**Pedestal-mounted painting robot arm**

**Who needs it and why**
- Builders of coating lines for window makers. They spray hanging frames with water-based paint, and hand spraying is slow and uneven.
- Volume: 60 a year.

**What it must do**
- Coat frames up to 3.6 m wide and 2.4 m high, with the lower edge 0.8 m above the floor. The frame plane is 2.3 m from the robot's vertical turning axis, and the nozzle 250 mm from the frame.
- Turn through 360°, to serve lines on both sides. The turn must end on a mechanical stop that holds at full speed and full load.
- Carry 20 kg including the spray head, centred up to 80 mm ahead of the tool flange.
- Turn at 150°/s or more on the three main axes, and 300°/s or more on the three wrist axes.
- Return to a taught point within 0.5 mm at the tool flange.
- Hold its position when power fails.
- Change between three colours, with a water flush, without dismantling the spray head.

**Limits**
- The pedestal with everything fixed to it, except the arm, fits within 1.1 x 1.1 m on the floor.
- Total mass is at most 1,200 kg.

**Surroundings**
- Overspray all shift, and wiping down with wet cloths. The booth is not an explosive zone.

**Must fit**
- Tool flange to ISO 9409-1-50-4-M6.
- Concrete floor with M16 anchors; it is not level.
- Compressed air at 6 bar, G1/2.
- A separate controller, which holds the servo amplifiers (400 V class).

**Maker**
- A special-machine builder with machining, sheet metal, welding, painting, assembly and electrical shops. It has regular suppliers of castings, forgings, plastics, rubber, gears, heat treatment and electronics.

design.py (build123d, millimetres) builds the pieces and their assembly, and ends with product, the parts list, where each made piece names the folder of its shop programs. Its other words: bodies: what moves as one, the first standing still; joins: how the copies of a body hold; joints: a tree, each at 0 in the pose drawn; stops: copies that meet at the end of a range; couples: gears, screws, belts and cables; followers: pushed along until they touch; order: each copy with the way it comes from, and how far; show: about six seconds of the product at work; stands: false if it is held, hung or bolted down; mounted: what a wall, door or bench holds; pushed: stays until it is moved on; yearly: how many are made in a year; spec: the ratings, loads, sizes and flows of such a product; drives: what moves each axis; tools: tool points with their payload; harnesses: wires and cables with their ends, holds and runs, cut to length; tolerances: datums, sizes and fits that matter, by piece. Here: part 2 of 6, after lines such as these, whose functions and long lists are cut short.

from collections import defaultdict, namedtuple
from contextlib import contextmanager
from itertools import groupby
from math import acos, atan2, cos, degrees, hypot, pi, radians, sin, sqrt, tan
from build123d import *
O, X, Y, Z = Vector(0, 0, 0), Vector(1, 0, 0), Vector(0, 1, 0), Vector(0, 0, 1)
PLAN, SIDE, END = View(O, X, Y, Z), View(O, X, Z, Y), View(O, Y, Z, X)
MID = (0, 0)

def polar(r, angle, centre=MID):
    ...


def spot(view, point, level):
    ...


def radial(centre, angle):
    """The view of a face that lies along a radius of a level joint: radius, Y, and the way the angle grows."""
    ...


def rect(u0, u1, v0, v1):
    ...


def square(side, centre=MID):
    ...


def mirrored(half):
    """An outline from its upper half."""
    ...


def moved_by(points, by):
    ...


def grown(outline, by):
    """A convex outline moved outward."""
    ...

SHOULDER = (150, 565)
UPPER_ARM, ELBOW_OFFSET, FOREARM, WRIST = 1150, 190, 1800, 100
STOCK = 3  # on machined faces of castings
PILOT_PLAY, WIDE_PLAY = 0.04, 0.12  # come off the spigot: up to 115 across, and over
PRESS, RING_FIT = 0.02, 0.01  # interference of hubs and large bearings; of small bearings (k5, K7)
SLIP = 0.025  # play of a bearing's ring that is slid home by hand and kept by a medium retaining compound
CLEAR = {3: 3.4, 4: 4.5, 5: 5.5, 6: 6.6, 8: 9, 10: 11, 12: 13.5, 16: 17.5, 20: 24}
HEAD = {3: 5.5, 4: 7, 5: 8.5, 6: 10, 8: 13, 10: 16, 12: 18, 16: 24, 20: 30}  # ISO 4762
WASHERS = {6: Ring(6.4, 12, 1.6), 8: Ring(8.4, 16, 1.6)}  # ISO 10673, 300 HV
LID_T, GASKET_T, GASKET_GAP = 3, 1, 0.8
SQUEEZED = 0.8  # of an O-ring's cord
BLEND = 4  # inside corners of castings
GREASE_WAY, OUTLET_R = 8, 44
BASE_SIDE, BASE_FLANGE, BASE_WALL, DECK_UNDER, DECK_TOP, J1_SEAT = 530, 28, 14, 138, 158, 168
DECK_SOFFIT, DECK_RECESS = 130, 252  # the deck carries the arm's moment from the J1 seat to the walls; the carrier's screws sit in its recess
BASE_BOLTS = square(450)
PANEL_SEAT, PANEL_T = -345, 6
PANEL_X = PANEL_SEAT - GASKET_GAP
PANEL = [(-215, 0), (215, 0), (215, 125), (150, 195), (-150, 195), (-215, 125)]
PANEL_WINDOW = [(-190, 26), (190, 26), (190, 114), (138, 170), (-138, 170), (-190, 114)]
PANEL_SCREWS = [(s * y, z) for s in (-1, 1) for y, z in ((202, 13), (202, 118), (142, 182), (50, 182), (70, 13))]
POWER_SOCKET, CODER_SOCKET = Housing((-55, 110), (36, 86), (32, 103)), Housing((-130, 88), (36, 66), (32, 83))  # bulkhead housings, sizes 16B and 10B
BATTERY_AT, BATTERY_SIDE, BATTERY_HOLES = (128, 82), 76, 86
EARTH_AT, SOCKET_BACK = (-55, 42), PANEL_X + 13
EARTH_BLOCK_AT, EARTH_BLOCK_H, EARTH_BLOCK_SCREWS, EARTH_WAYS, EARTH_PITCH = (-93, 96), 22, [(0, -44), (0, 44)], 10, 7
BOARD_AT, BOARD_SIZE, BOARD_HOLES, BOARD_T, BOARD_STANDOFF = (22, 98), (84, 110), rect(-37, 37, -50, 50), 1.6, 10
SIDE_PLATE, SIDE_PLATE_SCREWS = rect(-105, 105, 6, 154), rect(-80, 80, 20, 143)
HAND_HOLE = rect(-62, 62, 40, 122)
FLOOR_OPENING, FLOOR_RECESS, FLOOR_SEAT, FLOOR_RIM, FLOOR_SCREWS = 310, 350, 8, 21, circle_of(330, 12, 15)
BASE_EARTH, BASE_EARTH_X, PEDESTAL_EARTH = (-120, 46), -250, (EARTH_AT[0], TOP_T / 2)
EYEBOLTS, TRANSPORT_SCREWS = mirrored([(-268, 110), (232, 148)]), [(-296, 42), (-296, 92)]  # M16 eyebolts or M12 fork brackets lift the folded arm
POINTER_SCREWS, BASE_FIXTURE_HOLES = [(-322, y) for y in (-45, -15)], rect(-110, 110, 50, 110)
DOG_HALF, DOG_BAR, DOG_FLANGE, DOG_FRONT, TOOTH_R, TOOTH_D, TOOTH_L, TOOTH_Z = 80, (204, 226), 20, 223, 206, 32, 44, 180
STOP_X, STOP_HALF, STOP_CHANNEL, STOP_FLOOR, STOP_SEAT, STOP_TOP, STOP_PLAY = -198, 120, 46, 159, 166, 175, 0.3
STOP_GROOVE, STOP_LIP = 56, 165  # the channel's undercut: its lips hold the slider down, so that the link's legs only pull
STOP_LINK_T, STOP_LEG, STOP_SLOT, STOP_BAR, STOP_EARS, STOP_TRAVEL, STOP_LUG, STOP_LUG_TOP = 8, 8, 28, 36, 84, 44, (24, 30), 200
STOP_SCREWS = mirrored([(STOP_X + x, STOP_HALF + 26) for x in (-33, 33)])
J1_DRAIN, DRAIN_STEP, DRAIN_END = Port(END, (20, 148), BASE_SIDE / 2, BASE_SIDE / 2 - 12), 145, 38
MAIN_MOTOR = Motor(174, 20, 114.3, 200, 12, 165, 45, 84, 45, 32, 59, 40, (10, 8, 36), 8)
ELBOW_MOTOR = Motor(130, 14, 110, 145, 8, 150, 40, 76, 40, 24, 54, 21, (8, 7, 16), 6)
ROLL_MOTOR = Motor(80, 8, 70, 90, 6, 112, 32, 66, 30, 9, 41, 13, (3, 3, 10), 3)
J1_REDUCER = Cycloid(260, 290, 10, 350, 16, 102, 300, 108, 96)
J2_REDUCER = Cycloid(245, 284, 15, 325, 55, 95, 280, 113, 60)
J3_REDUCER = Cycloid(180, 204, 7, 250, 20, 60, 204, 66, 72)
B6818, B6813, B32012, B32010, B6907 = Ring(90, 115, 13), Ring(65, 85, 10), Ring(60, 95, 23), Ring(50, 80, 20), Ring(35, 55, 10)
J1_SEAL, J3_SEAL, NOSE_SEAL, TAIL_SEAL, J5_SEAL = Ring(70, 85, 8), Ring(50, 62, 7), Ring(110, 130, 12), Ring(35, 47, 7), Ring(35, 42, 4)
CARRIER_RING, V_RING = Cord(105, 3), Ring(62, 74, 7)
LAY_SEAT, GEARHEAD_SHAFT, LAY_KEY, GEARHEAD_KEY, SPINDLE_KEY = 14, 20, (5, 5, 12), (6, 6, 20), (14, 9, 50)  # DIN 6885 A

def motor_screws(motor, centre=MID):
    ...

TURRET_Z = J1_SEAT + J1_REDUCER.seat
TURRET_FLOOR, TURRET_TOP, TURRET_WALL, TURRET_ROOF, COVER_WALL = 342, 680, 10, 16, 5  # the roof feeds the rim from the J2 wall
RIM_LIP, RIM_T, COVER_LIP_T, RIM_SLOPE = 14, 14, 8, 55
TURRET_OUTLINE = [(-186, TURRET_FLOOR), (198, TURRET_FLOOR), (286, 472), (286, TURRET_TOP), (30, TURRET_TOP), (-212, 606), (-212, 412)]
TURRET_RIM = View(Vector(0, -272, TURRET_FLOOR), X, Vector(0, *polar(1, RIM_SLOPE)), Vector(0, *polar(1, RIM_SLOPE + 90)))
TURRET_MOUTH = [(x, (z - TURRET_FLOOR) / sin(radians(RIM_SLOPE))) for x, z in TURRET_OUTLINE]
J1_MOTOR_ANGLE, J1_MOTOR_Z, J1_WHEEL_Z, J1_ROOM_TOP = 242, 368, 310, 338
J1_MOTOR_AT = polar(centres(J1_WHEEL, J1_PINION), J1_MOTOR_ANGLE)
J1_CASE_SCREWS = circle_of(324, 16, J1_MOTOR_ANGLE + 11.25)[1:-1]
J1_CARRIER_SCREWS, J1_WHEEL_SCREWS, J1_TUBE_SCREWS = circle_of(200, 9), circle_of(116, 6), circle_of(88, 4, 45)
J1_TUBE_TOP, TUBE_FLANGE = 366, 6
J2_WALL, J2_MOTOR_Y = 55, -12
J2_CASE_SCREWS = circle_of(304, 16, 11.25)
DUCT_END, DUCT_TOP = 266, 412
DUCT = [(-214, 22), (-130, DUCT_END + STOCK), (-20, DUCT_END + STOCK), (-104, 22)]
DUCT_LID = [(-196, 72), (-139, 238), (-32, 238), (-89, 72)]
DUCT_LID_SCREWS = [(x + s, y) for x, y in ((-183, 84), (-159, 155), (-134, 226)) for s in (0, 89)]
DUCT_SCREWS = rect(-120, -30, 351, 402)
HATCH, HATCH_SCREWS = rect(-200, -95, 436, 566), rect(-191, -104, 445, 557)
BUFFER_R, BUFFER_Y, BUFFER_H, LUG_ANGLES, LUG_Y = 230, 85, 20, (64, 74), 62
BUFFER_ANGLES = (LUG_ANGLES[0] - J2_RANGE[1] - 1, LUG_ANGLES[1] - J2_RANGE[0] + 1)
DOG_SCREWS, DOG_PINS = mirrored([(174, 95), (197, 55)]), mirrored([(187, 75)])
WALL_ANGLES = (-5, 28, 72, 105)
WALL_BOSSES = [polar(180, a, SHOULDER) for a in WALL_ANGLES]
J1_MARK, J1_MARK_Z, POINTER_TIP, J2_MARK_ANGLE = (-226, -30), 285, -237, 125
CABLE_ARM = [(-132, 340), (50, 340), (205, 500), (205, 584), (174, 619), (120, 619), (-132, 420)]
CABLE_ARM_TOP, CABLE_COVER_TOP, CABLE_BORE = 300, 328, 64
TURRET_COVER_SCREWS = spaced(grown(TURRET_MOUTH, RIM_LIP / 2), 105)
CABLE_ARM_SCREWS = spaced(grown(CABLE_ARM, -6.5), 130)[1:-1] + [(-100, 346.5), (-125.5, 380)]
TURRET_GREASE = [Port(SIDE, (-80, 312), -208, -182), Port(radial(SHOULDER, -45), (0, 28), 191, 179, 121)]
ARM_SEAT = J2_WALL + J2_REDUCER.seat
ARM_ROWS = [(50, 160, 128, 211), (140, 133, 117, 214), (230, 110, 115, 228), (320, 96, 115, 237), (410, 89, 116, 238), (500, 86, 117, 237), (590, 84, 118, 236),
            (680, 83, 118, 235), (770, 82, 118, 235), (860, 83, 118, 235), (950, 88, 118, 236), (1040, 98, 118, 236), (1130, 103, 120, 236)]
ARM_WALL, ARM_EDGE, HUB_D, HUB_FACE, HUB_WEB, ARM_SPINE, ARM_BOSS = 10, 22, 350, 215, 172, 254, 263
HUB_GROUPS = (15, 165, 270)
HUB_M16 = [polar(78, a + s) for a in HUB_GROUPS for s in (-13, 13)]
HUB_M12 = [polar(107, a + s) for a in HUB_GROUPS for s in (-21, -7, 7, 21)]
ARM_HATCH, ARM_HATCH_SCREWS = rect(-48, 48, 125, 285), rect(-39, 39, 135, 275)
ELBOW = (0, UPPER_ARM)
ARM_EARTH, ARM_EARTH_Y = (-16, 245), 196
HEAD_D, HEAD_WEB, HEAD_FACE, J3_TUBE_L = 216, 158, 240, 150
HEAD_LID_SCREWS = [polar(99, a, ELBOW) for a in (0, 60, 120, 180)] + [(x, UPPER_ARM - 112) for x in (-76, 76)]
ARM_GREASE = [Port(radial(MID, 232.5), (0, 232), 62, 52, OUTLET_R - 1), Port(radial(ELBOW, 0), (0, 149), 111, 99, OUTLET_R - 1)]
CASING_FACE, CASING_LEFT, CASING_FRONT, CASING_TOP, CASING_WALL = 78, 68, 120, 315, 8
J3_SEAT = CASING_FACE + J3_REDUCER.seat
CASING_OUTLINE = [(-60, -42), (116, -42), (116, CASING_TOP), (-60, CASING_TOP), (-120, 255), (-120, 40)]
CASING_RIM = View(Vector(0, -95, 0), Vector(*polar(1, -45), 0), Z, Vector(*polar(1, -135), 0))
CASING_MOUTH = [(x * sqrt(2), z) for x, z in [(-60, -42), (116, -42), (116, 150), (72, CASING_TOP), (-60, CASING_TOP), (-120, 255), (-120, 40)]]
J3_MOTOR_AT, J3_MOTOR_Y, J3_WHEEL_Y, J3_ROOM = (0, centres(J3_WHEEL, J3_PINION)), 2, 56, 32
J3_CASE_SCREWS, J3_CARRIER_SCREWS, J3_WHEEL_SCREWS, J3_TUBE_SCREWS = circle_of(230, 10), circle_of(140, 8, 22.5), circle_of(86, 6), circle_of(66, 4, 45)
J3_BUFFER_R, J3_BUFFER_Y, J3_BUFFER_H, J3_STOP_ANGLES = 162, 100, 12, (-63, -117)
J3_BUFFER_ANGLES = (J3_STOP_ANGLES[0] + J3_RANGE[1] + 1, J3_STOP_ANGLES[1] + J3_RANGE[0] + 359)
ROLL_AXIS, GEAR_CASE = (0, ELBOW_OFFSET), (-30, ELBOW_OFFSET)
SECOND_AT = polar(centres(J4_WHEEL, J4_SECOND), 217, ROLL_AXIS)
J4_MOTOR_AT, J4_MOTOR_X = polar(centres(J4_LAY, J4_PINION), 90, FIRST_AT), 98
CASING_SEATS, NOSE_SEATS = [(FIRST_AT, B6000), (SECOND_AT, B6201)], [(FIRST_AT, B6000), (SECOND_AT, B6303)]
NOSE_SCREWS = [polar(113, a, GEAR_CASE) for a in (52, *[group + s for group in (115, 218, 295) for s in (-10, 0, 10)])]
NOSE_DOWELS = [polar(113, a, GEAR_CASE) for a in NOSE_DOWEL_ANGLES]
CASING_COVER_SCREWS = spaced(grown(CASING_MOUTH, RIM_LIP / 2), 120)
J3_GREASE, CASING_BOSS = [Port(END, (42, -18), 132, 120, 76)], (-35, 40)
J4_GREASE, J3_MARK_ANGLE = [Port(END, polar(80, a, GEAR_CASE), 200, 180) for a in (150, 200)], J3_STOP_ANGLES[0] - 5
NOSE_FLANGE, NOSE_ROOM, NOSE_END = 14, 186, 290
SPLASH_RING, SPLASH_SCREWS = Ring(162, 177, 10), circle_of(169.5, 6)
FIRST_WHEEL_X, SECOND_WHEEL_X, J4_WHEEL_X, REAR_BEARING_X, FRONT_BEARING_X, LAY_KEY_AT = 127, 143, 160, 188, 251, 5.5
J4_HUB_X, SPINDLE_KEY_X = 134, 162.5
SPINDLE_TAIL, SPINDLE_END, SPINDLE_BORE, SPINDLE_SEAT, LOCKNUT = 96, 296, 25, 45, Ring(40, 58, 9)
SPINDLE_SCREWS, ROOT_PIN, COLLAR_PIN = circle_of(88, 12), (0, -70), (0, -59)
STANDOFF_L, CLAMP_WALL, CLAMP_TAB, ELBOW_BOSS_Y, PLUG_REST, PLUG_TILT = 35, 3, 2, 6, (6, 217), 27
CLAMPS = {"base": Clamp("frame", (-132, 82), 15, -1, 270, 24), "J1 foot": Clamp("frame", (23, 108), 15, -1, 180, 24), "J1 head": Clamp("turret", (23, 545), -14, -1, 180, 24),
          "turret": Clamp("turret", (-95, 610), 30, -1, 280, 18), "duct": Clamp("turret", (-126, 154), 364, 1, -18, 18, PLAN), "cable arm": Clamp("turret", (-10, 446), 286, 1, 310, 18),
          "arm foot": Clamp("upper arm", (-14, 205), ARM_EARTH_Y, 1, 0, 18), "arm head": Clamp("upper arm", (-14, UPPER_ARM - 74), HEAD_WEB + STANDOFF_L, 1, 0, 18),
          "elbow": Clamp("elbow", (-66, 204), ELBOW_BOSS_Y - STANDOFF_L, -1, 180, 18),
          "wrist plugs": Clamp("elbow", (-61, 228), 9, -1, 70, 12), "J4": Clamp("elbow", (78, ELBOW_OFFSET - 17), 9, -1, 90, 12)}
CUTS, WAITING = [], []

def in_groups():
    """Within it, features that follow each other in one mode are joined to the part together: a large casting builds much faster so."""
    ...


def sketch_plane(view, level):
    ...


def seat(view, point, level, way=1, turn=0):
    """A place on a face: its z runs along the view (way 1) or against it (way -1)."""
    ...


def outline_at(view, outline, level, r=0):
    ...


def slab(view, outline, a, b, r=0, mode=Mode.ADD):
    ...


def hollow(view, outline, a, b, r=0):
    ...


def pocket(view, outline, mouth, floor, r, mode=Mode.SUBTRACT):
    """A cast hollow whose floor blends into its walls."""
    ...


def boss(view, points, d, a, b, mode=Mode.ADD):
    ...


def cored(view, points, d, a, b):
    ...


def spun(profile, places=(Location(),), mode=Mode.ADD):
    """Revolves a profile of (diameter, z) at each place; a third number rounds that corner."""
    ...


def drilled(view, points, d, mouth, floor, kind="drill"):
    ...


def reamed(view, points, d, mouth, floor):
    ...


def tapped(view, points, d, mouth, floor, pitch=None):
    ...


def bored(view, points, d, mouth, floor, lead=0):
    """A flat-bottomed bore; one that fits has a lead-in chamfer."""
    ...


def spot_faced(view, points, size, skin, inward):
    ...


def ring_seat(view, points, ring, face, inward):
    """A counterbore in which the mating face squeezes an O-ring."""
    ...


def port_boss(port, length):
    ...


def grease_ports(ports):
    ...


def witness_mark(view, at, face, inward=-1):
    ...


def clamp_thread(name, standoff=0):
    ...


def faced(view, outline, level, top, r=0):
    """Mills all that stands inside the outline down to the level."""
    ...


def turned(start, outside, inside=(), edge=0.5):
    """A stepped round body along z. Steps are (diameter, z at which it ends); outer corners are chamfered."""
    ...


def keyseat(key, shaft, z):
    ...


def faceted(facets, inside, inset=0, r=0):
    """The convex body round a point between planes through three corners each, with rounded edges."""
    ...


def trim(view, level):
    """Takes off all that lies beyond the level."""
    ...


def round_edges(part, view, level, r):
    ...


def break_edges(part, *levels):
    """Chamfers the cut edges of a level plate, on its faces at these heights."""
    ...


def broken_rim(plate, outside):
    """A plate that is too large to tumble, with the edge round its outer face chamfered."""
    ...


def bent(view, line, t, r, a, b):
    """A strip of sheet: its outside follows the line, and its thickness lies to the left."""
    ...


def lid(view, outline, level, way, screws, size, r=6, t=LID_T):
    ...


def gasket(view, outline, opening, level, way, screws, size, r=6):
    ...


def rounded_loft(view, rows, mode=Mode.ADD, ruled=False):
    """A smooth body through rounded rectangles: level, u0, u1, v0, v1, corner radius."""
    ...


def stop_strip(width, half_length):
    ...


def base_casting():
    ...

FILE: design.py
def make_base():
    casting = base_casting()
    with BuildPart() as part, in_groups():
        add(casting)
        faced(PLAN, square(900), 0, -STOCK)
        bored(PLAN, [MID], DECK_RECESS, DECK_SOFFIT, DECK_UNDER)
        bored(PLAN, [MID], J1_SEAL.bore + 4 * SQUEEZED, DECK_UNDER, DECK_UNDER + 2.8, 0.5)  # for the tube's O-ring
        tapped(PLAN, J1_TUBE_SCREWS, 6, DECK_UNDER, DECK_UNDER + 13)
        bored(PLAN, [MID], FLOOR_RECESS, 0, FLOOR_SEAT)
        tapped(PLAN, FLOOR_SCREWS, 4, FLOOR_SEAT, FLOOR_SEAT + 9)
        bored(PLAN, [MID], 294, J1_SEAT + 4 + STOCK, J1_SEAT + 4)
        bored(PLAN, [MID], J1_REDUCER.carrier, J1_SEAT + 4, J1_SEAT, 0.8)
        ring_seat(PLAN, [MID], CARRIER_RING, J1_SEAT, -1)
        bored(PLAN, [MID], J1_SEAL.bore, J1_SEAT - SQUEEZED * CARRIER_RING.cord, DECK_UNDER - 1, 0.8)
        drilled(PLAN, J1_CARRIER_SCREWS, CLEAR[16], J1_SEAT, DECK_UNDER - 4)
        bored(PLAN, BASE_BOLTS, 44, BASE_FLANGE + 2, BASE_FLANGE)
        drilled(PLAN, BASE_BOLTS, CLEAR[20], BASE_FLANGE, -4)
        drilled(PLAN, rect(-180, 180, -248, 248), 8, BASE_FLANGE + 2, -4)  # fixture holes
        faced(END, square(900), PANEL_SEAT, PANEL_SEAT - STOCK)
        tapped(END, PANEL_SCREWS, 6, PANEL_SEAT, PANEL_SEAT + 12)
        tapped(END, [BASE_EARTH], 6, BASE_EARTH_X, BASE_EARTH_X + 18)
        drilled(END, BASE_FIXTURE_HOLES, 8, BASE_SIDE / 2, BASE_SIDE / 2 - BASE_WALL - 1)  # fixture holes
        for side in (-1, 1):
            tapped(SIDE, SIDE_PLATE_SCREWS, 6, side * BASE_SIDE / 2, side * (BASE_SIDE / 2 - 17))
            tapped(SIDE, TRANSPORT_SCREWS, 12, side * PANEL[1][0], side * (PANEL[1][0] - 16))
        for a, b in ((STOP_HALF, STOP_HALF + 56), (-STOP_HALF - 56, -STOP_HALF)):
            faced(PLAN, rect(STOP_X - STOP_EARS / 2 - 9, -130, a, b), STOP_SEAT, STOP_TOP, 8.5)
        faced(PLAN, stop_strip(STOP_CHANNEL, 175), STOP_FLOOR, STOP_TOP, 11)
        hollow(PLAN, stop_strip(STOP_GROOVE, 175), STOP_FLOOR, STOP_LIP)  # a disc cutter reaches under the lips
        CUTS.append(dict(kind="backface", at=[spot(PLAN, (STOP_X + s * (STOP_GROOVE - 40) / 2, 0), STOP_LIP) for s in (-1, 1)], up=Z, d=40, length=350, depth=STOP_LIP - STOP_FLOOR))
        tapped(PLAN, STOP_SCREWS, 4, STOP_SEAT, STOP_SEAT - 10)
        drilled(PLAN, [(DRAIN_END + 4, J1_DRAIN.at[0])], GREASE_WAY - 1, J1_SEAT - SQUEEZED * CARRIER_RING.cord, J1_DRAIN.at[1] - 1)
        drilled(END, [J1_DRAIN.at], GREASE_WAY + 1, J1_DRAIN.mouth, DRAIN_STEP)
        drilled(END, [J1_DRAIN.at], GREASE_WAY, DRAIN_STEP, DRAIN_END)
        grease_ports([J1_DRAIN])
        for side, top in ((-1, PANEL[3][1]), (1, DECK_TOP)):
            tapped(PLAN, [at for at in EYEBOLTS if side * at[0] > 0], 16, top, top - 30)
        tapped(PLAN, POINTER_SCREWS, 6, PANEL[3][1], PANEL[3][1] - 12)
    return part.part


def make_stop_slider():
    """Its foot runs under the lips of the base's channel, clear of the link's legs."""
    half, (width, length) = STOP_HALF - STOP_TRAVEL, STOP_LUG
    with BuildPart() as part:
        slab(PLAN, stop_strip(STOP_GROOVE - 2 * STOP_PLAY, half), STOP_FLOOR, STOP_LUG_TOP)
        for side in (-1, 1):
            faced(PLAN, moved_by(stop_strip(24, half + 12), (side * (width / 2 + 12), 0)), STOP_LIP - STOP_PLAY, STOP_LUG_TOP)
        for side in (-1, 1):
            faced(PLAN, moved_by(stop_strip(width + 24, half / 2), (0, side * (length + half) / 2)), STOP_TOP, STOP_LUG_TOP)
    return part.part


def stop_link_blank():
    leg, ear, hook, top = STOP_SLOT / 2 + STOP_LEG, STOP_EARS / 2, STOP_HALF + STOP_PLAY / 2, STOP_SEAT + STOP_LINK_T
    half = [(leg, hook), (ear, hook), (ear, STOP_HALF + STOP_BAR), (-ear, STOP_HALF + STOP_BAR), (-ear, hook), (-leg, hook)]
    with BuildPart() as part:
        slab(PLAN, moved_by(mirrored(half), (STOP_X, 0)), STOP_SEAT, top, 1)
        hollow(PLAN, stop_strip(STOP_SLOT, STOP_HALF), STOP_SEAT, top, 1.5)
    return part.part


def make_stop_link():
    blank, top = stop_link_blank(), STOP_SEAT + STOP_LINK_T
    with BuildPart() as part:
        add(blank)
        break_edges(part, top)
        drilled(PLAN, STOP_SCREWS, 5, top, STOP_SEAT - 1)
    return part.part


def make_base_floor(t=LID_T):
    with BuildPart() as part:
        boss(PLAN, [MID], FLOOR_RECESS - 2, FLOOR_SEAT - t, FLOOR_SEAT)
        cored(PLAN, FLOOR_SCREWS, CLEAR[4], FLOOR_SEAT - t, FLOOR_SEAT)
    return part.part


def make_base_floor_gasket():
    blank = make_base_floor(GASKET_T)
    with BuildPart() as part:
        add(blank)
        cored(PLAN, [MID], FLOOR_OPENING, 0, FLOOR_SEAT)
    return part.part


def make_clamp_bracket():
    screws, y = [CLAMPS["base"].at, CLAMPS["J1 foot"].at], CLAMPS["base"].level
    (rear, low), (front, high) = [(x + way * 12, z + 11) for (x, z), way in zip(screws, (-1, 1))]
    with BuildPart() as part:
        bent(END, [(y, high), (y, FLOOR_SEAT - GASKET_GAP), (y + 28, FLOOR_SEAT - GASKET_GAP)], LID_T, LID_T, rear, front)
        hollow(SIDE, [(rear, low), (-60, low), (-12, high), (rear, high)], y, y + LID_T)
        tapped(SIDE, screws, 6, y, y + LID_T + 3)
    return part.part


def socket_screws(housing, at=MID):
    return [(at[0] + y * housing.holes[0] / 2, at[1] + z * housing.holes[1] / 2) for y in (-1, 1) for z in (-1, 1)]


def make_panel_gasket():
    return gasket(END, grown(PANEL, -2), PANEL_WINDOW, PANEL_SEAT, -1, PANEL_SCREWS, 6, 5)


def connector_panel_blank():
    outside = PANEL_X - PANEL_T
    with BuildPart() as part:
        slab(END, grown(PANEL, -2), outside, PANEL_X, 5)
        cored(END, PANEL_SCREWS, CLEAR[6], outside, PANEL_X)
        for housing in (POWER_SOCKET, CODER_SOCKET):
            w, h = housing.cut
            hollow(END, moved_by(rect(-w / 2, w / 2, -h / 2, h / 2), housing.at), outside, PANEL_X, 2)
        hollow(END, square(BATTERY_SIDE, BATTERY_AT), outside, PANEL_X, 4)
    return part.part


def make_connector_panel():
    blank, outside = broken_rim(connector_panel_blank(), -X), PANEL_X - PANEL_T
    with BuildPart() as part:
        add(blank)
        for housing in (POWER_SOCKET, CODER_SOCKET):
            tapped(END, socket_screws(housing, housing.at), 4, outside, PANEL_X + 5)
        tapped(END, square(BATTERY_HOLES, BATTERY_AT), 4, outside, PANEL_X + 5)
        tapped(END, moved_by(BOARD_HOLES, BOARD_AT), 3, outside, PANEL_X + 2)
        tapped(END, [EARTH_AT], 6, outside, PANEL_X + 3)
        tapped(END, moved_by(EARTH_BLOCK_SCREWS, EARTH_BLOCK_AT), 4, outside, PANEL_X + 5)
    return part.part


def make_base_side_plate():
    return lid(SIDE, SIDE_PLATE, BASE_SIDE / 2, 1, SIDE_PLATE_SCREWS, 6)


def make_base_side_plate_gasket():
    return gasket(SIDE, SIDE_PLATE, HAND_HOLE, BASE_SIDE / 2, 1, SIDE_PLATE_SCREWS, 6)


def make_zero_pointer():
    top = PANEL[3][1]
    with BuildPart() as part:
        bent(SIDE, [(-334, top), (-302, top), (-302, TURRET_Z - 6), (POINTER_TIP, TURRET_Z - 6)], LID_T, LID_T, J1_MARK[1] - 25, J1_MARK[1] + 25)
        for side in (-1, 1):
            hollow(PLAN, [(x, J1_MARK[1] + side * y) for x, y in ((-280, 25), (POINTER_TIP, 1.5), (POINTER_TIP, 25))], TURRET_Z - 10, TURRET_Z)
        cored(PLAN, POINTER_SCREWS, CLEAR[6], top, top + LID_T)
    return part.part


def cable_tube(seal, flange, length, screws):
    with BuildPart() as part:
        turned(-TUBE_FLANGE, [(flange, 0), (seal.bore - PILOT_PLAY, length)], [(seal.bore - 10, length)], 1.5)
        drilled(PLAN, screws, CLEAR[6], -TUBE_FLANGE, 1)
    return part.part


def make_j1_cable_tube():
    return cable_tube(J1_SEAL, 104, J1_TUBE_TOP - DECK_UNDER, J1_TUBE_SCREWS)


def make_j3_cable_tube():
    return cable_tube(J3_SEAL, 80, J3_TUBE_L, J3_TUBE_SCREWS)


def tube_guard(seal):
    """It keeps the wires off the mouth of a cable tube."""
    with BuildPart() as part:
        turned(-10, [(seal.bore - 9.85, 0), (seal.bore - 4, 4)], [(seal.bore - 17, 4)], 1.2)
    return part.part


def make_j1_tube_guard():
    return tube_guard(J1_SEAL)


def make_j3_tube_guard():
    return tube_guard(J3_SEAL)


# ---- Turret
def turret_casting():
    inner = [(x, min(z, TURRET_TOP - TURRET_ROOF)) for x, z in grown(TURRET_OUTLINE, -TURRET_WALL)]
    with BuildPart() as part, in_groups():
        slab(SIDE, TURRET_OUTLINE, -300, J2_WALL - 4, 14)
        slab(TURRET_RIM, grown(TURRET_MOUTH, RIM_LIP), -RIM_T, STOCK, 16)
        trim(TURRET_RIM, STOCK)
        # the J2 wall, and the drum over the J1 gears
        boss(SIDE, [SHOULDER], 376, 8, J2_WALL)
        boss(SIDE, [SHOULDER], 332, J2_WALL, J2_WALL + STOCK)
        slab(SIDE, [(20, 280), (178, 280), (316, 480), (20, 480)], 8, J2_WALL - 4)
        boss(SIDE, WALL_BOSSES, 32, -4, 30)
        slab(SIDE, [polar(r, a, SHOULDER) for r, angles in ((172, WALL_ANGLES[:2]), (192, WALL_ANGLES[1::-1])) for a in angles], -1, 28)  # the rib between the front bosses
        spun([(0, TURRET_Z - STOCK), (356, TURRET_Z - STOCK), (356, TURRET_Z), (400, TURRET_Z), (400, 285, BLEND), (364, 287, 8), (364, 354, 10), (0, 354)])
        boss(PLAN, [J1_MOTOR_AT], 110, 280, TURRET_FLOOR + 2)
        boss(SIDE, [TURRET_GREASE[0].at], 24, TURRET_GREASE[0].mouth, J1_MOTOR_AT[1])
        port_boss(TURRET_GREASE[1], 8)
        slab(PLAN, mirrored([(120, 112), (186, 112), (222, 62)]), TURRET_Z, 303, 10)
        slab(PLAN, rect(J1_MARK[0] - 6, -180, J1_MARK[1] - 8, J1_MARK[1] + 8), TURRET_Z, J1_MARK_Z, 4)
        slab(radial(SHOULDER, J2_MARK_ANGLE), rect(HUB_D / 2 - 3, HUB_D / 2 + 9, 40, 82), -7, 7, 2)
        slab(SIDE, [(60, 290), (186, 290), (192, 366), (60, 372)], 40, 112, 8)  # the block that backs the front buffer's ledge, wholly behind its seat
        for angle, way in zip(BUFFER_ANGLES, (-1, 1)):
            slab(radial(SHOULDER, angle), rect(BUFFER_R - 30, BUFFER_R + 30, 30, 112), way * BUFFER_H, way * (BUFFER_H + 26), 8)
        slab(radial(SHOULDER, BUFFER_ANGLES[1] + 90), [(BUFFER_H + 24, 45), (BUFFER_H + 24, 104), (BUFFER_H + 66, 45)], 12 - BUFFER_R, 24 - BUFFER_R)  # the rib under the rear buffer
        slab(PLAN, DUCT, TURRET_FLOOR - 2, DUCT_TOP - 4)
        slab(PLAN, DUCT_LID, DUCT_TOP - 10, DUCT_TOP, 6)
        slab(SIDE, rect(-132, -18, 339, 413), DUCT_END - 18, DUCT_END + STOCK, 8)
        slab(SIDE, HATCH, 45, J2_WALL + STOCK, 6)
        # the motor room
        pocket(SIDE, inner, -310, -8, 8)
        pocket(SIDE, [inner[0], (44, inner[0][1]), (44, 440), (-20, 490), (-45, 560), (-45, 640), inner[5], inner[6]], -20, J2_WALL - 14, 8)
        slab(SIDE, square(182, SHOULDER), J2_MOTOR_Y - STOCK, 0, 14)
        slab(PLAN, square(174, J1_MOTOR_AT), TURRET_FLOOR - 6, J1_MOTOR_Z + STOCK, 16)
        boss(PLAN, [MID], 132, TURRET_FLOOR, J1_TUBE_TOP - 2)
        for clamp in (CLAMPS["J1 head"], CLAMPS["turret"]):
            boss(SIDE, [clamp.at], 24, clamp.level, clamp.level + 18)
        hollow(PLAN, [(-190, 28), (-109, DUCT_END + 5), (-41, DUCT_END + 5), (-122, 28)], 352, 400)
        hollow(PLAN, grown(DUCT_LID, -19), 390, DUCT_TOP, 8)
        boss(PLAN, [CLAMPS["duct"].at], 20, TURRET_FLOOR + 4, CLAMPS["duct"].level)
        hollow(SIDE, grown(HATCH, -17), 30, J2_WALL + STOCK, 10)
        cored(PLAN, [MID], 280, TURRET_Z - STOCK, J1_ROOM_TOP - STOCK)
        cored(PLAN, [MID], 100, TURRET_Z, J1_ROOM_TOP + 10)
        cored(PLAN, [MID], 68, TURRET_Z, J1_TUBE_TOP + 30)
        cored(PLAN, [J1_MOTOR_AT], 92, 291, J1_MOTOR_Z + STOCK)
        cored(SIDE, [SHOULDER], 250, 22, J2_WALL + STOCK)
        cored(SIDE, [SHOULDER], 106, J2_MOTOR_Y - STOCK, 30)
    return part.part


def make_turret():
    casting = turret_casting()
    with BuildPart() as part, in_groups():
        add(casting)
        bored(PLAN, [MID], 358, TURRET_Z - STOCK, TURRET_Z)
        bored(PLAN, [MID], J1_REDUCER.pilot, TURRET_Z, TURRET_Z + 8, 1)
        bored(PLAN, [MID], 276, J1_ROOM_TOP - STOCK, J1_ROOM_TOP)
        bored(PLAN, [MID], B6818.outside + SLIP, J1_ROOM_TOP, J1_ROOM_TOP + B6818.width, 0.8)
        bored(PLAN, [MID], 106, J1_ROOM_TOP + B6818.width, J1_ROOM_TOP + B6818.width + 1)
        bored(PLAN, [MID], J1_SEAL.outside, J1_ROOM_TOP + B6818.width + 1, J1_ROOM_TOP + B6818.width + 1 + J1_SEAL.width, 0.8)
        bored(PLAN, [MID], 76, J1_TUBE_TOP - 6, J1_TUBE_TOP - 1)
        tapped(PLAN, J1_CASE_SCREWS, 12, TURRET_Z, TURRET_Z + 24)
        tapped(PLAN, DOG_SCREWS, 12, TURRET_Z, TURRET_Z + 25)
        drilled(PLAN, DOG_PINS, 12, TURRET_Z, TURRET_Z + 18.5)
        witness_mark(PLAN, J1_MARK, J1_MARK_Z)
        witness_mark(radial(SHOULDER, J2_MARK_ANGLE - 90), (0, 76), HUB_D / 2 + 9)
        drilled(PLAN, [polar(192, a) for a in (55, 80, 160)], 6, TURRET_Z, 292)  # fixture holes
        faced(PLAN, square(205, J1_MOTOR_AT), J1_MOTOR_Z, J1_MOTOR_Z + STOCK, 62.5)
        bored(PLAN, [J1_MOTOR_AT], MAIN_MOTOR.pilot, J1_MOTOR_Z, J1_MOTOR_Z - 6, 0.8)
        tapped(PLAN, motor_screws(MAIN_MOTOR, J1_MOTOR_AT), 12, J1_MOTOR_Z, J1_MOTOR_Z - 18)
        tapped(PLAN, DUCT_LID_SCREWS, 6, DUCT_TOP, DUCT_TOP - 12)
        faced(SIDE, rect(-160, 10, 310, 440), DUCT_END, DUCT_END + STOCK)
        tapped(SIDE, DUCT_SCREWS, 6, DUCT_END, DUCT_END - 14)
        bored(SIDE, [SHOULDER], 334, J2_WALL + STOCK, J2_WALL)
        bored(SIDE, [SHOULDER], J2_REDUCER.pilot, J2_WALL, J2_WALL - 20, 1)
        tapped(SIDE, moved_by(J2_CASE_SCREWS, SHOULDER), 12, J2_WALL, J2_WALL - 24)
        faced(SIDE, grown(HATCH, 8), J2_WALL, J2_WALL + STOCK, 11)
        tapped(SIDE, HATCH_SCREWS, 6, J2_WALL, J2_WALL - 17)
        drilled(SIDE, WALL_BOSSES, 8, -4, J2_WALL + 4)  # fixture holes
        faced(SIDE, square(194, SHOULDER), J2_MOTOR_Y, J2_MOTOR_Y - STOCK, 14)
        bored(SIDE, [SHOULDER], MAIN_MOTOR.pilot, 22, J2_MOTOR_Y - STOCK - 1, 0.8)
        tapped(SIDE, motor_screws(MAIN_MOTOR, SHOULDER), 12, J2_MOTOR_Y, J2_MOTOR_Y + 18)
        faced(TURRET_RIM, grown(TURRET_MOUTH, RIM_LIP + 18), 0, STOCK, 30)
        tapped(TURRET_RIM, TURRET_COVER_SCREWS, 6, 0, -RIM_T - 2.5)
        for angle, way in zip(BUFFER_ANGLES, (-1, 1)):
            tapped(radial(SHOULDER, angle), [(BUFFER_R, BUFFER_Y)], 10, way * BUFFER_H, way * (BUFFER_H + 18))
        for name in ("J1 head", "turret", "duct"):
            clamp_thread(name)
        grease_ports(TURRET_GREASE)
    return part.part


def faceted_cover(rim, mouth, facets, inside):
    """A cast hood with a lip, standing on its rim, which carries stock."""
    on_rim = sketch_plane(rim, 0).location.inverse()
    with BuildPart() as part:
        add(on_rim * faceted(facets, inside, 0, 7))
        hollow(PLAN, square(5000), 1, -2500)
        slab(PLAN, grown(mouth, RIM_LIP), -STOCK, COVER_LIP_T, 16)
        add(on_rim * faceted(facets, inside, COVER_WALL, 3), mode=Mode.SUBTRACT)
    return part.part


def machined_cover(casting, mouth, screws):
    with BuildPart() as part:
        add(casting)
        faced(PLAN, grown(mouth, 110), 0, -STOCK)
        drilled(PLAN, screws, CLEAR[6], -STOCK, COVER_LIP_T + 1)
        spot_faced(PLAN, screws, 6, COVER_LIP_T, -1)
    return part.part


def turret_cover_casting():
    top, out = TURRET_TOP - 6, -302
    return faceted_cover(TURRET_RIM, TURRET_MOUTH, [
        [(285, -40, top), (285, -181, 472), (251, -267, top)],
        [(251, -267, top), (210, out, top), (210, out, 485)],
        [(210, out, top), (30, out, top), (30, out, 402)],
        [(30, out, top), (30, out, 402), (-208, -222, 412)],
        [(177, out, 402), (210, out, 485), (283, -181, 476)],
        [(30, out, 402), (177, out, 402), (100, -268, 348)],
        [(-211, -222, 413), (-211, -88, 604), (-207, -222, 604)],
        [(-211, -88, 600), (-211, -222, 600), (30, out, top)],
        [(30, out, top), (210, out, top), (285, -40, top)]], (50, -200, 580))


def make_turret_cover():
    return machined_cover(turret_cover_casting(), TURRET_MOUTH, TURRET_COVER_SCREWS)


def make_turret_cover_gasket():
    return gasket(PLAN, grown(TURRET_MOUTH, RIM_LIP), grown(TURRET_MOUTH, -COVER_WALL), 0, 1, TURRET_COVER_SCREWS, 6, 16)


def make_turret_hatch_gasket():
    return gasket(SIDE, HATCH, grown(HATCH, -17), J2_WALL, 1, HATCH_SCREWS, 6)


def make_duct_lid():
    return lid(PLAN, DUCT_LID, DUCT_TOP, 1, DUCT_LID_SCREWS, 6)


def make_duct_lid_gasket():
    return gasket(PLAN, DUCT_LID, grown(DUCT_LID, -19), DUCT_TOP, 1, DUCT_LID_SCREWS, 6)


def make_turret_hatch():
    return lid(SIDE, HATCH, J2_WALL, 1, HATCH_SCREWS, 6)


def stop_dog_casting():
    with BuildPart() as part:
        slab(PLAN, mirrored([(180, 40), (160, 90), (160, 110), (185, 110), (DOG_FRONT, 58)]), TURRET_Z - DOG_FLANGE, TURRET_Z + STOCK, 4)
        slab(END, rect(-DOG_HALF, DOG_HALF, *DOG_BAR), 208, 220, 4)
        slab(PLAN, rect(186, DOG_FRONT, -36, 36), DOG_BAR[0], TURRET_Z - 10)
        with BuildSketch(Plane((TOOTH_R, 0, TOOTH_Z))):
            SlotOverall(TOOTH_L, TOOTH_D, rotation=90)
        extrude(amount=DOG_BAR[0] - TOOTH_Z)
    return part.part


def make_stop_dog():
    casting = stop_dog_casting()
    with BuildPart() as part:
        add(casting)
        faced(PLAN, square(700), TURRET_Z, TURRET_Z + STOCK)
        drilled(PLAN, DOG_SCREWS, CLEAR[12], TURRET_Z, TURRET_Z - DOG_FLANGE - 1)
        spot_faced(PLAN, DOG_SCREWS, 12, TURRET_Z - DOG_FLANGE, 1)
        drilled(PLAN, DOG_PINS, 12, TURRET_Z, TURRET_Z - DOG_FLANGE - 1)
        tapped(END, [(0, 238)], 12, DOG_FRONT, DOG_FRONT - 16)  # for a switch cam
    return part.part


def cable_arm_casting():
    with BuildPart() as part:
        slab(SIDE, CABLE_ARM, DUCT_END - STOCK, CABLE_ARM_TOP + STOCK, 18)
        pocket(SIDE, grown(CABLE_ARM, -13), CABLE_ARM_TOP + STOCK, DUCT_END + 10, 8)
        hollow(SIDE, rect(-108, -42, 356, 400), DUCT_END - STOCK, DUCT_END + 11, 8)
        cored(SIDE, [SHOULDER], CABLE_BORE - 2 * STOCK, DUCT_END - STOCK, DUCT_END + 11)
        boss(SIDE, [CLAMPS["cable arm"].at], 14, DUCT_END, CLAMPS["cable arm"].level)
    return part.part


def make_cable_arm():
    casting = cable_arm_casting()
    with BuildPart() as part:
        add(casting)
        faced(SIDE, grown(CABLE_ARM, 100), DUCT_END, DUCT_END - STOCK)
        bored(SIDE, [SHOULDER], CABLE_BORE, DUCT_END + 10, DUCT_END - 0.5, 0.8)
        faced(SIDE, grown(CABLE_ARM, 100), CABLE_ARM_TOP, CABLE_ARM_TOP + STOCK)
        bored(SIDE, DUCT_SCREWS, 12, CABLE_ARM_TOP, DUCT_END + 8)
        drilled(SIDE, DUCT_SCREWS, CLEAR[6], DUCT_END - STOCK, CABLE_ARM_TOP + 4)
        clamp_thread("cable arm")
        tapped(SIDE, CABLE_ARM_SCREWS, 4, CABLE_ARM_TOP, CABLE_ARM_TOP - 12)
    return part.part


def cable_arm_cover_casting():
    sunk = [CABLE_ARM_SCREWS[6]]  # the screw on the long slope stands in a scallop
    with BuildPart() as room:
        loft([outline_at(SIDE, grown(CABLE_ARM, -by), y, 26 - by).face() for by, y in ((16, CABLE_ARM_TOP - 2), (22, CABLE_COVER_TOP - 5))])
        cored(SIDE, sunk, 45, CABLE_ARM_TOP - 2, CABLE_COVER_TOP)
    with BuildPart() as part:
        loft([outline_at(SIDE, grown(CABLE_ARM, -by), y, 26 - by).face() for by, y in ((12, CABLE_ARM_TOP + 5), (17, CABLE_COVER_TOP))])
        round_edges(part, SIDE, CABLE_COVER_TOP, 6)
        cored(SIDE, sunk, 36, CABLE_ARM_TOP, CABLE_COVER_TOP)
        slab(SIDE, CABLE_ARM, CABLE_ARM_TOP - 2, CABLE_ARM_TOP + 6, 18)
        add(room.part, mode=Mode.SUBTRACT)
    return part.part


def make_cable_arm_cover():
    casting = cable_arm_cover_casting()
    with BuildPart() as part:
        add(casting)
        faced(SIDE, grown(CABLE_ARM, 100), CABLE_ARM_TOP, CABLE_ARM_TOP - 2)
        drilled(SIDE, CABLE_ARM_SCREWS, CLEAR[4], CABLE_ARM_TOP - 2, CABLE_ARM_TOP + 7)
    return part.part


def make_cable_arm_cover_gasket():
    return gasket(SIDE, CABLE_ARM, grown(CABLE_ARM, -13), CABLE_ARM_TOP, 1, CABLE_ARM_SCREWS, 4, 18)


def make_cable_bush():
    """Its collar is caught between the cable arm and the upper arm, and backs the V-ring that seals the joint."""
    with BuildPart() as part:
        turned(-2, [(CABLE_BORE + 0.1, 10), (CABLE_BORE + 14, 12), (V_RING.bore, 24)], [(CABLE_BORE - 9, 24)])
    return part.part

# ---- Upper arm
def upper_arm_casting():
    with BuildPart() as hub:
        boss(SIDE, [MID], HUB_D, 125, HUB_FACE)
        round_edges(hub, SIDE, HUB_FACE, 10)
    with BuildPart() as part, in_groups():
        add(hub.part)
        boss(SIDE, [MID], HUB_D, 84, 125)
        hollow(END, [(80, 95), (125, 35), (125, -200), (80, -200)], -200, 200)
        rounded_loft(PLAN, [(z, -x, x, y0, y1, ARM_EDGE) for z, x, y0, y1 in ARM_ROWS])
        slab(SIDE, [polar(r, a) for r, a in ((198, LUG_ANGLES[0]), (320, LUG_ANGLES[0]), (300, LUG_ANGLES[1]), (198, LUG_ANGLES[1]))], LUG_Y, 150, 5)
        cored(SIDE, [MID], HUB_D - 18, 80, 112)
        cored(SIDE, [MID], J2_REDUCER.nose + 10, 80, ARM_SEAT - 5)
        for a in HUB_GROUPS:
            pocket(SIDE, [polar(52, a - 36), *[polar(156, a + s) for s in (-40, -20, 0, 20, 40)], polar(52, a + 36)], 260, HUB_WEB + 2, 16)
        boss(SIDE, [MID], 100, HUB_WEB, ARM_BOSS + STOCK)
        slab(END, [(HUB_WEB, 0), (ARM_SPINE + STOCK, 0), (ARM_SPINE + STOCK, 290), (230, 335), (HUB_WEB, 335)], -50, 50)
        # the head, with its stops
        for a, way in zip(J3_STOP_ANGLES, (-1, 1)):
            slab(radial(ELBOW, a), rect(140, 178, 88, 150), 0, way * 28, 6)
        cored(SIDE, [ELBOW], J3_REDUCER.outside + 16, 80, J3_SEAT - 2)
        boss(SIDE, [ELBOW], HEAD_D, J3_SEAT - 4, HEAD_FACE + STOCK)
        cored(SIDE, [ELBOW], J3_SEAL.bore - 2 * STOCK, J3_SEAT - 4, HEAD_WEB + 3)
        slab(SIDE, [(-88, UPPER_ARM - 124), (88, UPPER_ARM - 124), (106, UPPER_ARM - 18), (-106, UPPER_ARM - 18)], 190, HEAD_FACE + STOCK, 6)
        slab(ARM_GREASE[0].view, rect(-12, 12, HUB_FACE - 12, 246), 40, ARM_GREASE[0].mouth, 6)
        port_boss(ARM_GREASE[1], 8)
        # the cable way
        rounded_loft(PLAN, [(z + 25, ARM_WALL + 7 * (z < 300) - x, x - ARM_WALL - 7 * (z < 300), y0 + ARM_WALL, y1 - ARM_WALL, ARM_EDGE - ARM_WALL) for z, x, y0, y1 in ARM_ROWS[1:-2]], Mode.SUBTRACT)
        hollow(SIDE, rect(-62, 62, UPPER_ARM - 190, UPPER_ARM), HEAD_WEB + 2, HEAD_FACE - 14, 10)
        cored(SIDE, [ELBOW], 180, HEAD_WEB + 2, HEAD_FACE + STOCK)
        hollow(END, [(HUB_WEB + 10, 0), (ARM_SPINE - 10, 0), (ARM_SPINE - 10, 280), (215, 325), (HUB_WEB + 10, 325)], -32, 32)
        cored(SIDE, [MID], CABLE_BORE + 4, HUB_WEB + 10, ARM_BOSS + STOCK)
        hollow(SIDE, grown(ARM_HATCH, -19), 235, ARM_SPINE + STOCK, 10)
        boss(SIDE, [CLAMPS["arm foot"].at, ARM_EARTH], 18, 122, ARM_EARTH_Y)
    return part.part


def make_upper_arm():
    casting = upper_arm_casting()
    with BuildPart() as part, in_groups():
        add(casting)
        bored(SIDE, [MID], J2_REDUCER.carrier, ARM_SEAT - 5, ARM_SEAT, 1)
        bored(SIDE, [ELBOW], J3_REDUCER.carrier, J3_SEAT - 4, J3_SEAT, 1)
        ring_seat(SIDE, [MID], CARRIER_RING, ARM_SEAT, 1)
        ring_seat(SIDE, [ELBOW], CARRIER_RING, J3_SEAT, 1)
        faced(SIDE, square(300), ARM_BOSS, ARM_BOSS + STOCK)
        bored(SIDE, [MID], V_RING.outside + 8, ARM_BOSS, DUCT_END - 2 - V_RING.width)
        faced(SIDE, rect(-90, 90, 70, 340), ARM_SPINE, ARM_SPINE + STOCK, 11)
        faced(SIDE, square(440, ELBOW), HEAD_FACE, HEAD_FACE + STOCK)
        bored(SIDE, [ELBOW], 172, HEAD_WEB + 2, HEAD_WEB)
        bored(SIDE, [ELBOW], J3_SEAL.bore, J3_SEAT + SQUEEZED * CARRIER_RING.cord, HEAD_WEB + 3, 0.8)
        bored(SIDE, [ELBOW], J3_SEAL.bore + 4 * SQUEEZED, HEAD_WEB, HEAD_WEB - 2.8, 0.5)  # for the tube's O-ring
        tapped(SIDE, [ARM_EARTH], 6, ARM_EARTH_Y, ARM_EARTH_Y - 18)
        for screws, size in ((HUB_M16, 16), (HUB_M12, 12)):
            bored(SIDE, screws, HEAD[size] + 3, HUB_WEB + 2, HUB_WEB)
            drilled(SIDE, screws, CLEAR[size], ARM_SEAT, HUB_WEB + 3)
        drilled(SIDE, moved_by(J3_CARRIER_SCREWS, ELBOW), CLEAR[12], J3_SEAT, HEAD_WEB + 3)
        tapped(SIDE, moved_by(J3_TUBE_SCREWS, ELBOW), 6, HEAD_WEB, HEAD_WEB - 11.5)
        tapped(SIDE, HEAD_LID_SCREWS, 6, HEAD_FACE, HEAD_FACE - 12)
        tapped(SIDE, ARM_HATCH_SCREWS, 6, ARM_SPINE, ARM_SPINE - 12)
        drilled(SIDE, [polar(136, a) for a in HUB_GROUPS], 8, ARM_SEAT - 5, HUB_WEB + 3)  # fixture holes
        clamp_thread("arm foot")
        clamp_thread("arm head", STANDOFF_L)
        for port, face in zip(ARM_GREASE, (ARM_SEAT, J3_SEAT)):
            x, y, z = spot(port.view, port.at, OUTLET_R)
            drilled(SIDE, [(x, z)], GREASE_WAY - 1, face + SQUEEZED * CARRIER_RING.cord, y + 1)
        grease_ports(ARM_GREASE)
        witness_mark(radial(MID, J2_MARK_ANGLE - 90), (0, 90), HUB_D / 2)
        witness_mark(SIDE, polar(149, J3_MARK_ANGLE, ELBOW), 88, 1)
    return part.part


def make_arm_hatch():
    return lid(SIDE, ARM_HATCH, ARM_SPINE, 1, ARM_HATCH_SCREWS, 6)


def make_arm_hatch_gasket():
    return gasket(SIDE, ARM_HATCH, grown(ARM_HATCH, -19), ARM_SPINE, 1, ARM_HATCH_SCREWS, 6)


def make_arm_head_lid(t=LID_T):
    with BuildPart() as part:
        boss(SIDE, [ELBOW], HEAD_D, HEAD_FACE, HEAD_FACE + t)
        slab(SIDE, [(-88, UPPER_ARM - 124), (88, UPPER_ARM - 124), polar(HEAD_D / 2, -10, ELBOW), polar(HEAD_D / 2, 190, ELBOW)], HEAD_FACE, HEAD_FACE + t)
        fillet(part.edges().filter_by(Axis.Y).group_by(Axis.Z)[0], 6)
        cored(SIDE, HEAD_LID_SCREWS, CLEAR[6], HEAD_FACE, HEAD_FACE + t)
    return part.part


def make_arm_head_lid_gasket():
    blank = make_arm_head_lid(GASKET_T)
    with BuildPart() as part:
        add(blank)
        cored(SIDE, [ELBOW], 180, HEAD_FACE, HEAD_FACE + GASKET_T)
    return part.part


# ---- Elbow
def elbow_casing_casting():
    def shoulder(by):
        return [(-211 + by, 150), (-167 + by, CASING_TOP), (-167 + by, 400), (-300, 400), (-300, 150)]
    with BuildPart() as room:
        pocket(SIDE, [(min(x, J4_MOTOR_X + 2), z) for x, z in grown(CASING_OUTLINE, -CASING_WALL)], -260, 10, 8, Mode.ADD)
        hollow(END, shoulder(CASING_WALL), -200, 200)
    with BuildPart() as part:
        slab(SIDE, CASING_OUTLINE, -240, CASING_LEFT, 12)
        round_edges(part, SIDE, CASING_LEFT, 8)
        hollow(END, shoulder(0), -200, 200)
        hollow(PLAN, [(-130, 20), (-100, 20), (60, 70), (-130, 70)], 140, 400)
        slab(CASING_RIM, grown(CASING_MOUTH, RIM_LIP), -RIM_T, STOCK, 16)
        spun([(0, 12), (254, 12, 10), (254, CASING_FACE + STOCK), (0, CASING_FACE + STOCK)], [seat(SIDE, MID, 0)])
        trim(CASING_RIM, STOCK)
        boss(END, [GEAR_CASE], 246, J4_MOTOR_X + 2, CASING_FRONT + STOCK)
        boss(END, [CASING_BOSS], 32, J4_MOTOR_X + 4, CASING_FRONT + STOCK)
        boss(END, [J3_GREASE[0].at], 24, J4_MOTOR_X + 4, J3_GREASE[0].mouth)
        lug = [polar(J3_BUFFER_H * way, a + 90, polar(r, a)) for a, way, radii in zip(J3_BUFFER_ANGLES, (1, -1), ((130, 182), (182, 130))) for r in radii]
        slab(SIDE, lug, 56, J3_BUFFER_Y + 15)
        with BuildPart(mode=Mode.PRIVATE) as buttress:
            slab(SIDE, [(104, 4), *lug[1:3], (104, 92)], 20, CASING_FACE - 2)
            hollow(PLAN, [(116, 20), (180, 58), (200, 58), (200, 20)], 0, 120)
            cored(END, [GEAR_CASE], 254, 116, 200)
        add(buttress.part)
        add(room.part, mode=Mode.SUBTRACT)
        hollow(PLAN, [(-54, 5), (J4_MOTOR_X + 2, 5), (J4_MOTOR_X + 2, 60), (60, 60), (-54, 24)], 172, CASING_TOP - CASING_WALL, 4)
        slab(SIDE, square(134, J3_MOTOR_AT), J3_MOTOR_Y - STOCK, 30, 12)
        slab(END, square(84, J4_MOTOR_AT), J4_MOTOR_X - STOCK, J4_MOTOR_X + 4, 10)
        boss(SIDE, [CLAMPS["elbow"].at], 22, ELBOW_BOSS_Y, 26)
        boss(SIDE, [CLAMPS["wrist plugs"].at], 18, CLAMPS["wrist plugs"].level, 27)
        boss(SIDE, [CLAMPS["J4"].at], 18, CLAMPS["J4"].level, 62)
        slab(radial(PLUG_REST, -PLUG_TILT), rect(-5, 5, 9, 50), -22, 22, 3)  # the wrist's plugs lie on this rib, between their two clamps
        cored(SIDE, [MID], 170, J3_ROOM + STOCK, CASING_FACE + STOCK)
        cored(SIDE, [MID], 48, 0, 40)
        spun([(0, -10), (56, -10), (56, 61, 3), (36, 61), (36, 68), (0, 68)], [seat(SIDE, J3_MOTOR_AT, 0)], Mode.SUBTRACT)  # round the pinion, then its end screw
    return part.part


def make_elbow_casing():
    casting = elbow_casing_casting()
    with BuildPart() as part, in_groups():
        add(casting)
        bored(SIDE, [MID], 257, CASING_FACE + STOCK, CASING_FACE)
        bored(SIDE, [MID], J3_REDUCER.pilot, CASING_FACE, CASING_FACE - 8, 1)
        bored(SIDE, [MID], 166, J3_ROOM + STOCK, J3_ROOM)
        bored(SIDE, [MID], B6813.outside + SLIP, J3_ROOM, J3_ROOM - B6813.width, 0.8)
        bored(SIDE, [MID], 78, J3_ROOM - B6813.width, J3_ROOM - B6813.width - 1)
        bored(SIDE, [MID], J3_SEAL.outside, J3_ROOM - B6813.width - 1, J3_ROOM - B6813.width - 1 - J3_SEAL.width, 0.8)
        bored(SIDE, [MID], 55, 14, 9)
        tapped(SIDE, J3_CASE_SCREWS, 10, CASING_FACE, CASING_FACE - 23)
        bored(END, [GEAR_CASE], 248, CASING_FRONT + STOCK, CASING_FRONT)
        bored(END, [ROLL_AXIS], TAIL_SEAL.outside, CASING_FRONT, CASING_FRONT - TAIL_SEAL.width, 0.8)
        bored(END, [ROLL_AXIS], 39, CASING_FRONT - TAIL_SEAL.width, J4_MOTOR_X)
        for at, size in CASING_SEATS:
            bored(END, [at], size.outside - RING_FIT, CASING_FRONT, CASING_FRONT - size.width, 0.5)
            bored(END, [at], size.outside - 5, CASING_FRONT - size.width, CASING_FRONT - size.width - 1.5)
        tapped(END, NOSE_SCREWS, 8, CASING_FRONT, CASING_FRONT - 23)
        reamed(END, NOSE_DOWELS, 6, CASING_FRONT, CASING_FRONT - 9)
        faced(SIDE, square(146, J3_MOTOR_AT), J3_MOTOR_Y, J3_MOTOR_Y - STOCK, 12)
        bored(SIDE, [J3_MOTOR_AT], ELBOW_MOTOR.pilot, J3_MOTOR_Y, J3_MOTOR_Y + 5, 0.8)
        tapped(SIDE, motor_screws(ELBOW_MOTOR, J3_MOTOR_AT), 8, J3_MOTOR_Y, J3_MOTOR_Y + 19)
        faced(END, square(96, J4_MOTOR_AT), J4_MOTOR_X, J4_MOTOR_X - STOCK, 11)
        bored(END, [J4_MOTOR_AT], ROLL_MOTOR.pilot, J4_MOTOR_X, J4_MOTOR_X + 5, 0.5)
        bored(END, [J4_MOTOR_AT], 26, J4_MOTOR_X + 5, CASING_FRONT + 1)
        tapped(END, motor_screws(ROLL_MOTOR, J4_MOTOR_AT), 6, J4_MOTOR_X, J4_MOTOR_X + 14)
        faced(CASING_RIM, grown(CASING_MOUTH, 110), 0, STOCK)
        tapped(CASING_RIM, CASING_COVER_SCREWS, 6, 0, -RIM_T - 2.5)
        for angle, way in zip(J3_BUFFER_ANGLES, (1, -1)):
            tapped(radial(MID, angle), [(J3_BUFFER_R, J3_BUFFER_Y)], 6, way * J3_BUFFER_H, way * (J3_BUFFER_H + 13))
        clamp_thread("elbow", STANDOFF_L)
        clamp_thread("wrist plugs")
        clamp_thread("J4")
        witness_mark(radial(MID, J3_MARK_ANGLE - 90), (0, CASING_FACE - 5), 127)
        grease_ports(J3_GREASE)
    return part.part


def elbow_cover_casting():
    top, out = CASING_TOP - 1, -220
    return faceted_cover(CASING_RIM, CASING_MOUTH, [
        [(116, -211, -41), (-55, -40, -41), (-48, out, -18)],
        [(-55, -40, -41), (-113, 18, 42), (-102, out, 48)],
        [(-113, 18, 42), (-113, 18, 253), (-102, out, 48)],
        [(-113, 18, 253), (-55, -40, top - 1), (-102, -214, 235)],
        [(-55, -40, top), (70, -165, top), (-51, -171, top - 6)],
        [(-100, out, 228), (23, out, 228), (-51, -170, top - 6)],
        [(-100, out, 228), (23, out, 228), (23, out, 0)],
        [(23, out, 228), (40, out, 0), (114, -205, 0)],
        [(23, out + 1, 228), (66, -161, top - 1), (110, -205, 150)]], (-40, -150, 140))


def make_elbow_cover():
    return machined_cover(elbow_cover_casting(), CASING_MOUTH, CASING_COVER_SCREWS)


def make_elbow_cover_gasket():
    return gasket(PLAN, grown(CASING_MOUTH, RIM_LIP), grown(CASING_MOUTH, -COVER_WALL), 0, 1, CASING_COVER_SCREWS, 6, 16)


def elbow_nose_casting():
    flange = CASING_FRONT + NOSE_FLANGE + 2
    with BuildPart() as part, in_groups():
        spun([(0, CASING_FRONT - STOCK), (244, CASING_FRONT - STOCK), (244, flange), (208, flange), (204, 200, 12), (0, 200)], [seat(END, GEAR_CASE, 0)])
        spun([(0, flange - 2), (170, flange - 2), (170, 210), (166, NOSE_END - 18, 8), (SPLASH_RING.outside, NOSE_END - 12, 3), (SPLASH_RING.outside, NOSE_END + STOCK),
              (0, NOSE_END + STOCK)], [seat(END, ROLL_AXIS, 0)])
        spun([(0, 190), (70, 190), (68, 209, 5), (0, 209)], [seat(END, SECOND_AT, 0)])
        slab(PLAN, [(190, -122), (202, -118), (270, -78), (190, -70)], ELBOW_OFFSET - 8, ELBOW_OFFSET + 8, 3)
        slab(SIDE, [(flange - 2, 260), (flange - 2, 304), (225, 304), (250, 260)], -26, 26, 5)  # equipment pad
        cored(END, [GEAR_CASE], 190, CASING_FRONT - STOCK, NOSE_ROOM - STOCK)
        spun([(0, 180), (70, 180), (70, 215), (130, 219, BLEND), (130, 239, BLEND), (84, 243), (84, 281), (124, 281), (124, 300), (0, 300)], [seat(END, ROLL_AXIS, 0)], Mode.SUBTRACT)
    return part.part


def make_elbow_nose():
    casting = elbow_nose_casting()
    with BuildPart() as part, in_groups():
        add(casting)
        faced(END, square(460, GEAR_CASE), CASING_FRONT, CASING_FRONT - STOCK)
        bored(END, [GEAR_CASE], 186, NOSE_ROOM - STOCK, NOSE_ROOM)
        bored(END, [ROLL_AXIS], B32010.outside - PRESS, NOSE_ROOM, REAR_BEARING_X + B32010.width, 0.8)
        for at, size in NOSE_SEATS:
            bored(END, [at], size.outside - RING_FIT, NOSE_ROOM, NOSE_ROOM + size.width + 0.2, 0.5)
            bored(END, [at], size.outside - 10, NOSE_ROOM + size.width + 0.2, NOSE_ROOM + size.width + 1)
        drilled(END, NOSE_SCREWS, CLEAR[8], CASING_FRONT - STOCK, CASING_FRONT + NOSE_FLANGE + 3)
        reamed(END, NOSE_DOWELS, 6, CASING_FRONT, CASING_FRONT + 9)
        faced(END, square(380, ROLL_AXIS), NOSE_END, NOSE_END + STOCK)
        bored(END, [ROLL_AXIS], NOSE_SEAL.outside, NOSE_END, NOSE_END - NOSE_SEAL.width, 0.8)
        bored(END, [ROLL_AXIS], NOSE_SEAL.bore + 6, NOSE_END - NOSE_SEAL.width, FRONT_BEARING_X + B32012.width)
        bored(END, [ROLL_AXIS], B32012.outside - PRESS, FRONT_BEARING_X + B32012.width, FRONT_BEARING_X, 0.8)
        bored(END, NOSE_SCREWS, WASHERS[8].outside + 1, CASING_FRONT + NOSE_FLANGE + 2, CASING_FRONT + NOSE_FLANGE)
        grease_ports(J4_GREASE)
        tapped(PLAN, rect(196, 214, -14, 14), 6, 304, 292)
        tapped(END, moved_by(SPLASH_SCREWS, ROLL_AXIS), 3, NOSE_END, NOSE_END - 8)
    return part.part


def make_splash_ring():
    """It laps the root ring, and keeps overspray off the J4 seal."""
    bore, outside, width = SPLASH_RING
    with BuildPart() as part:
        turned(0, [(outside, width)], [(bore, width)])
        drilled(PLAN, SPLASH_SCREWS, CLEAR[3], width, -1)
        witness_mark(SIDE, (0, width / 2), outside / 2)
    return part.part


def make_j4_spindle():
    front = FRONT_BEARING_X + B32012.width
    with BuildPart() as part:
        turned(SPINDLE_TAIL, [(TAIL_SEAL.bore, J4_HUB_X - 12), (LOCKNUT.bore, J4_HUB_X + 2), (SPINDLE_SEAT + PRESS, REAR_BEARING_X + 1), (B32010.bore + PRESS, FRONT_BEARING_X - 2),
                              (B32012.bore + PRESS, front), (70, front + 2), (NOSE_SEAL.bore - PILOT_PLAY, SPINDLE_END)], [(SPINDLE_BORE, SPINDLE_END)], 1)
        keyseat(SPINDLE_KEY, SPINDLE_SEAT, SPINDLE_KEY_X)
        tapped(PLAN, SPINDLE_SCREWS, 8, SPINDLE_END, SPINDLE_END - 14)
    return part.part


def make_j4_cone_spacer():
    """Ground to the length that preloads the taper bearings, so that the locknut can be pulled tight on the wheel. Its outside is the 32010's abutment size, which clears the cage."""
    length = FRONT_BEARING_X - 2 - REAR_BEARING_X - B32010.width
    with BuildPart() as part:
        turned(0, [(56, length)], [(B32010.bore + 0.3, length)])
    return part.part
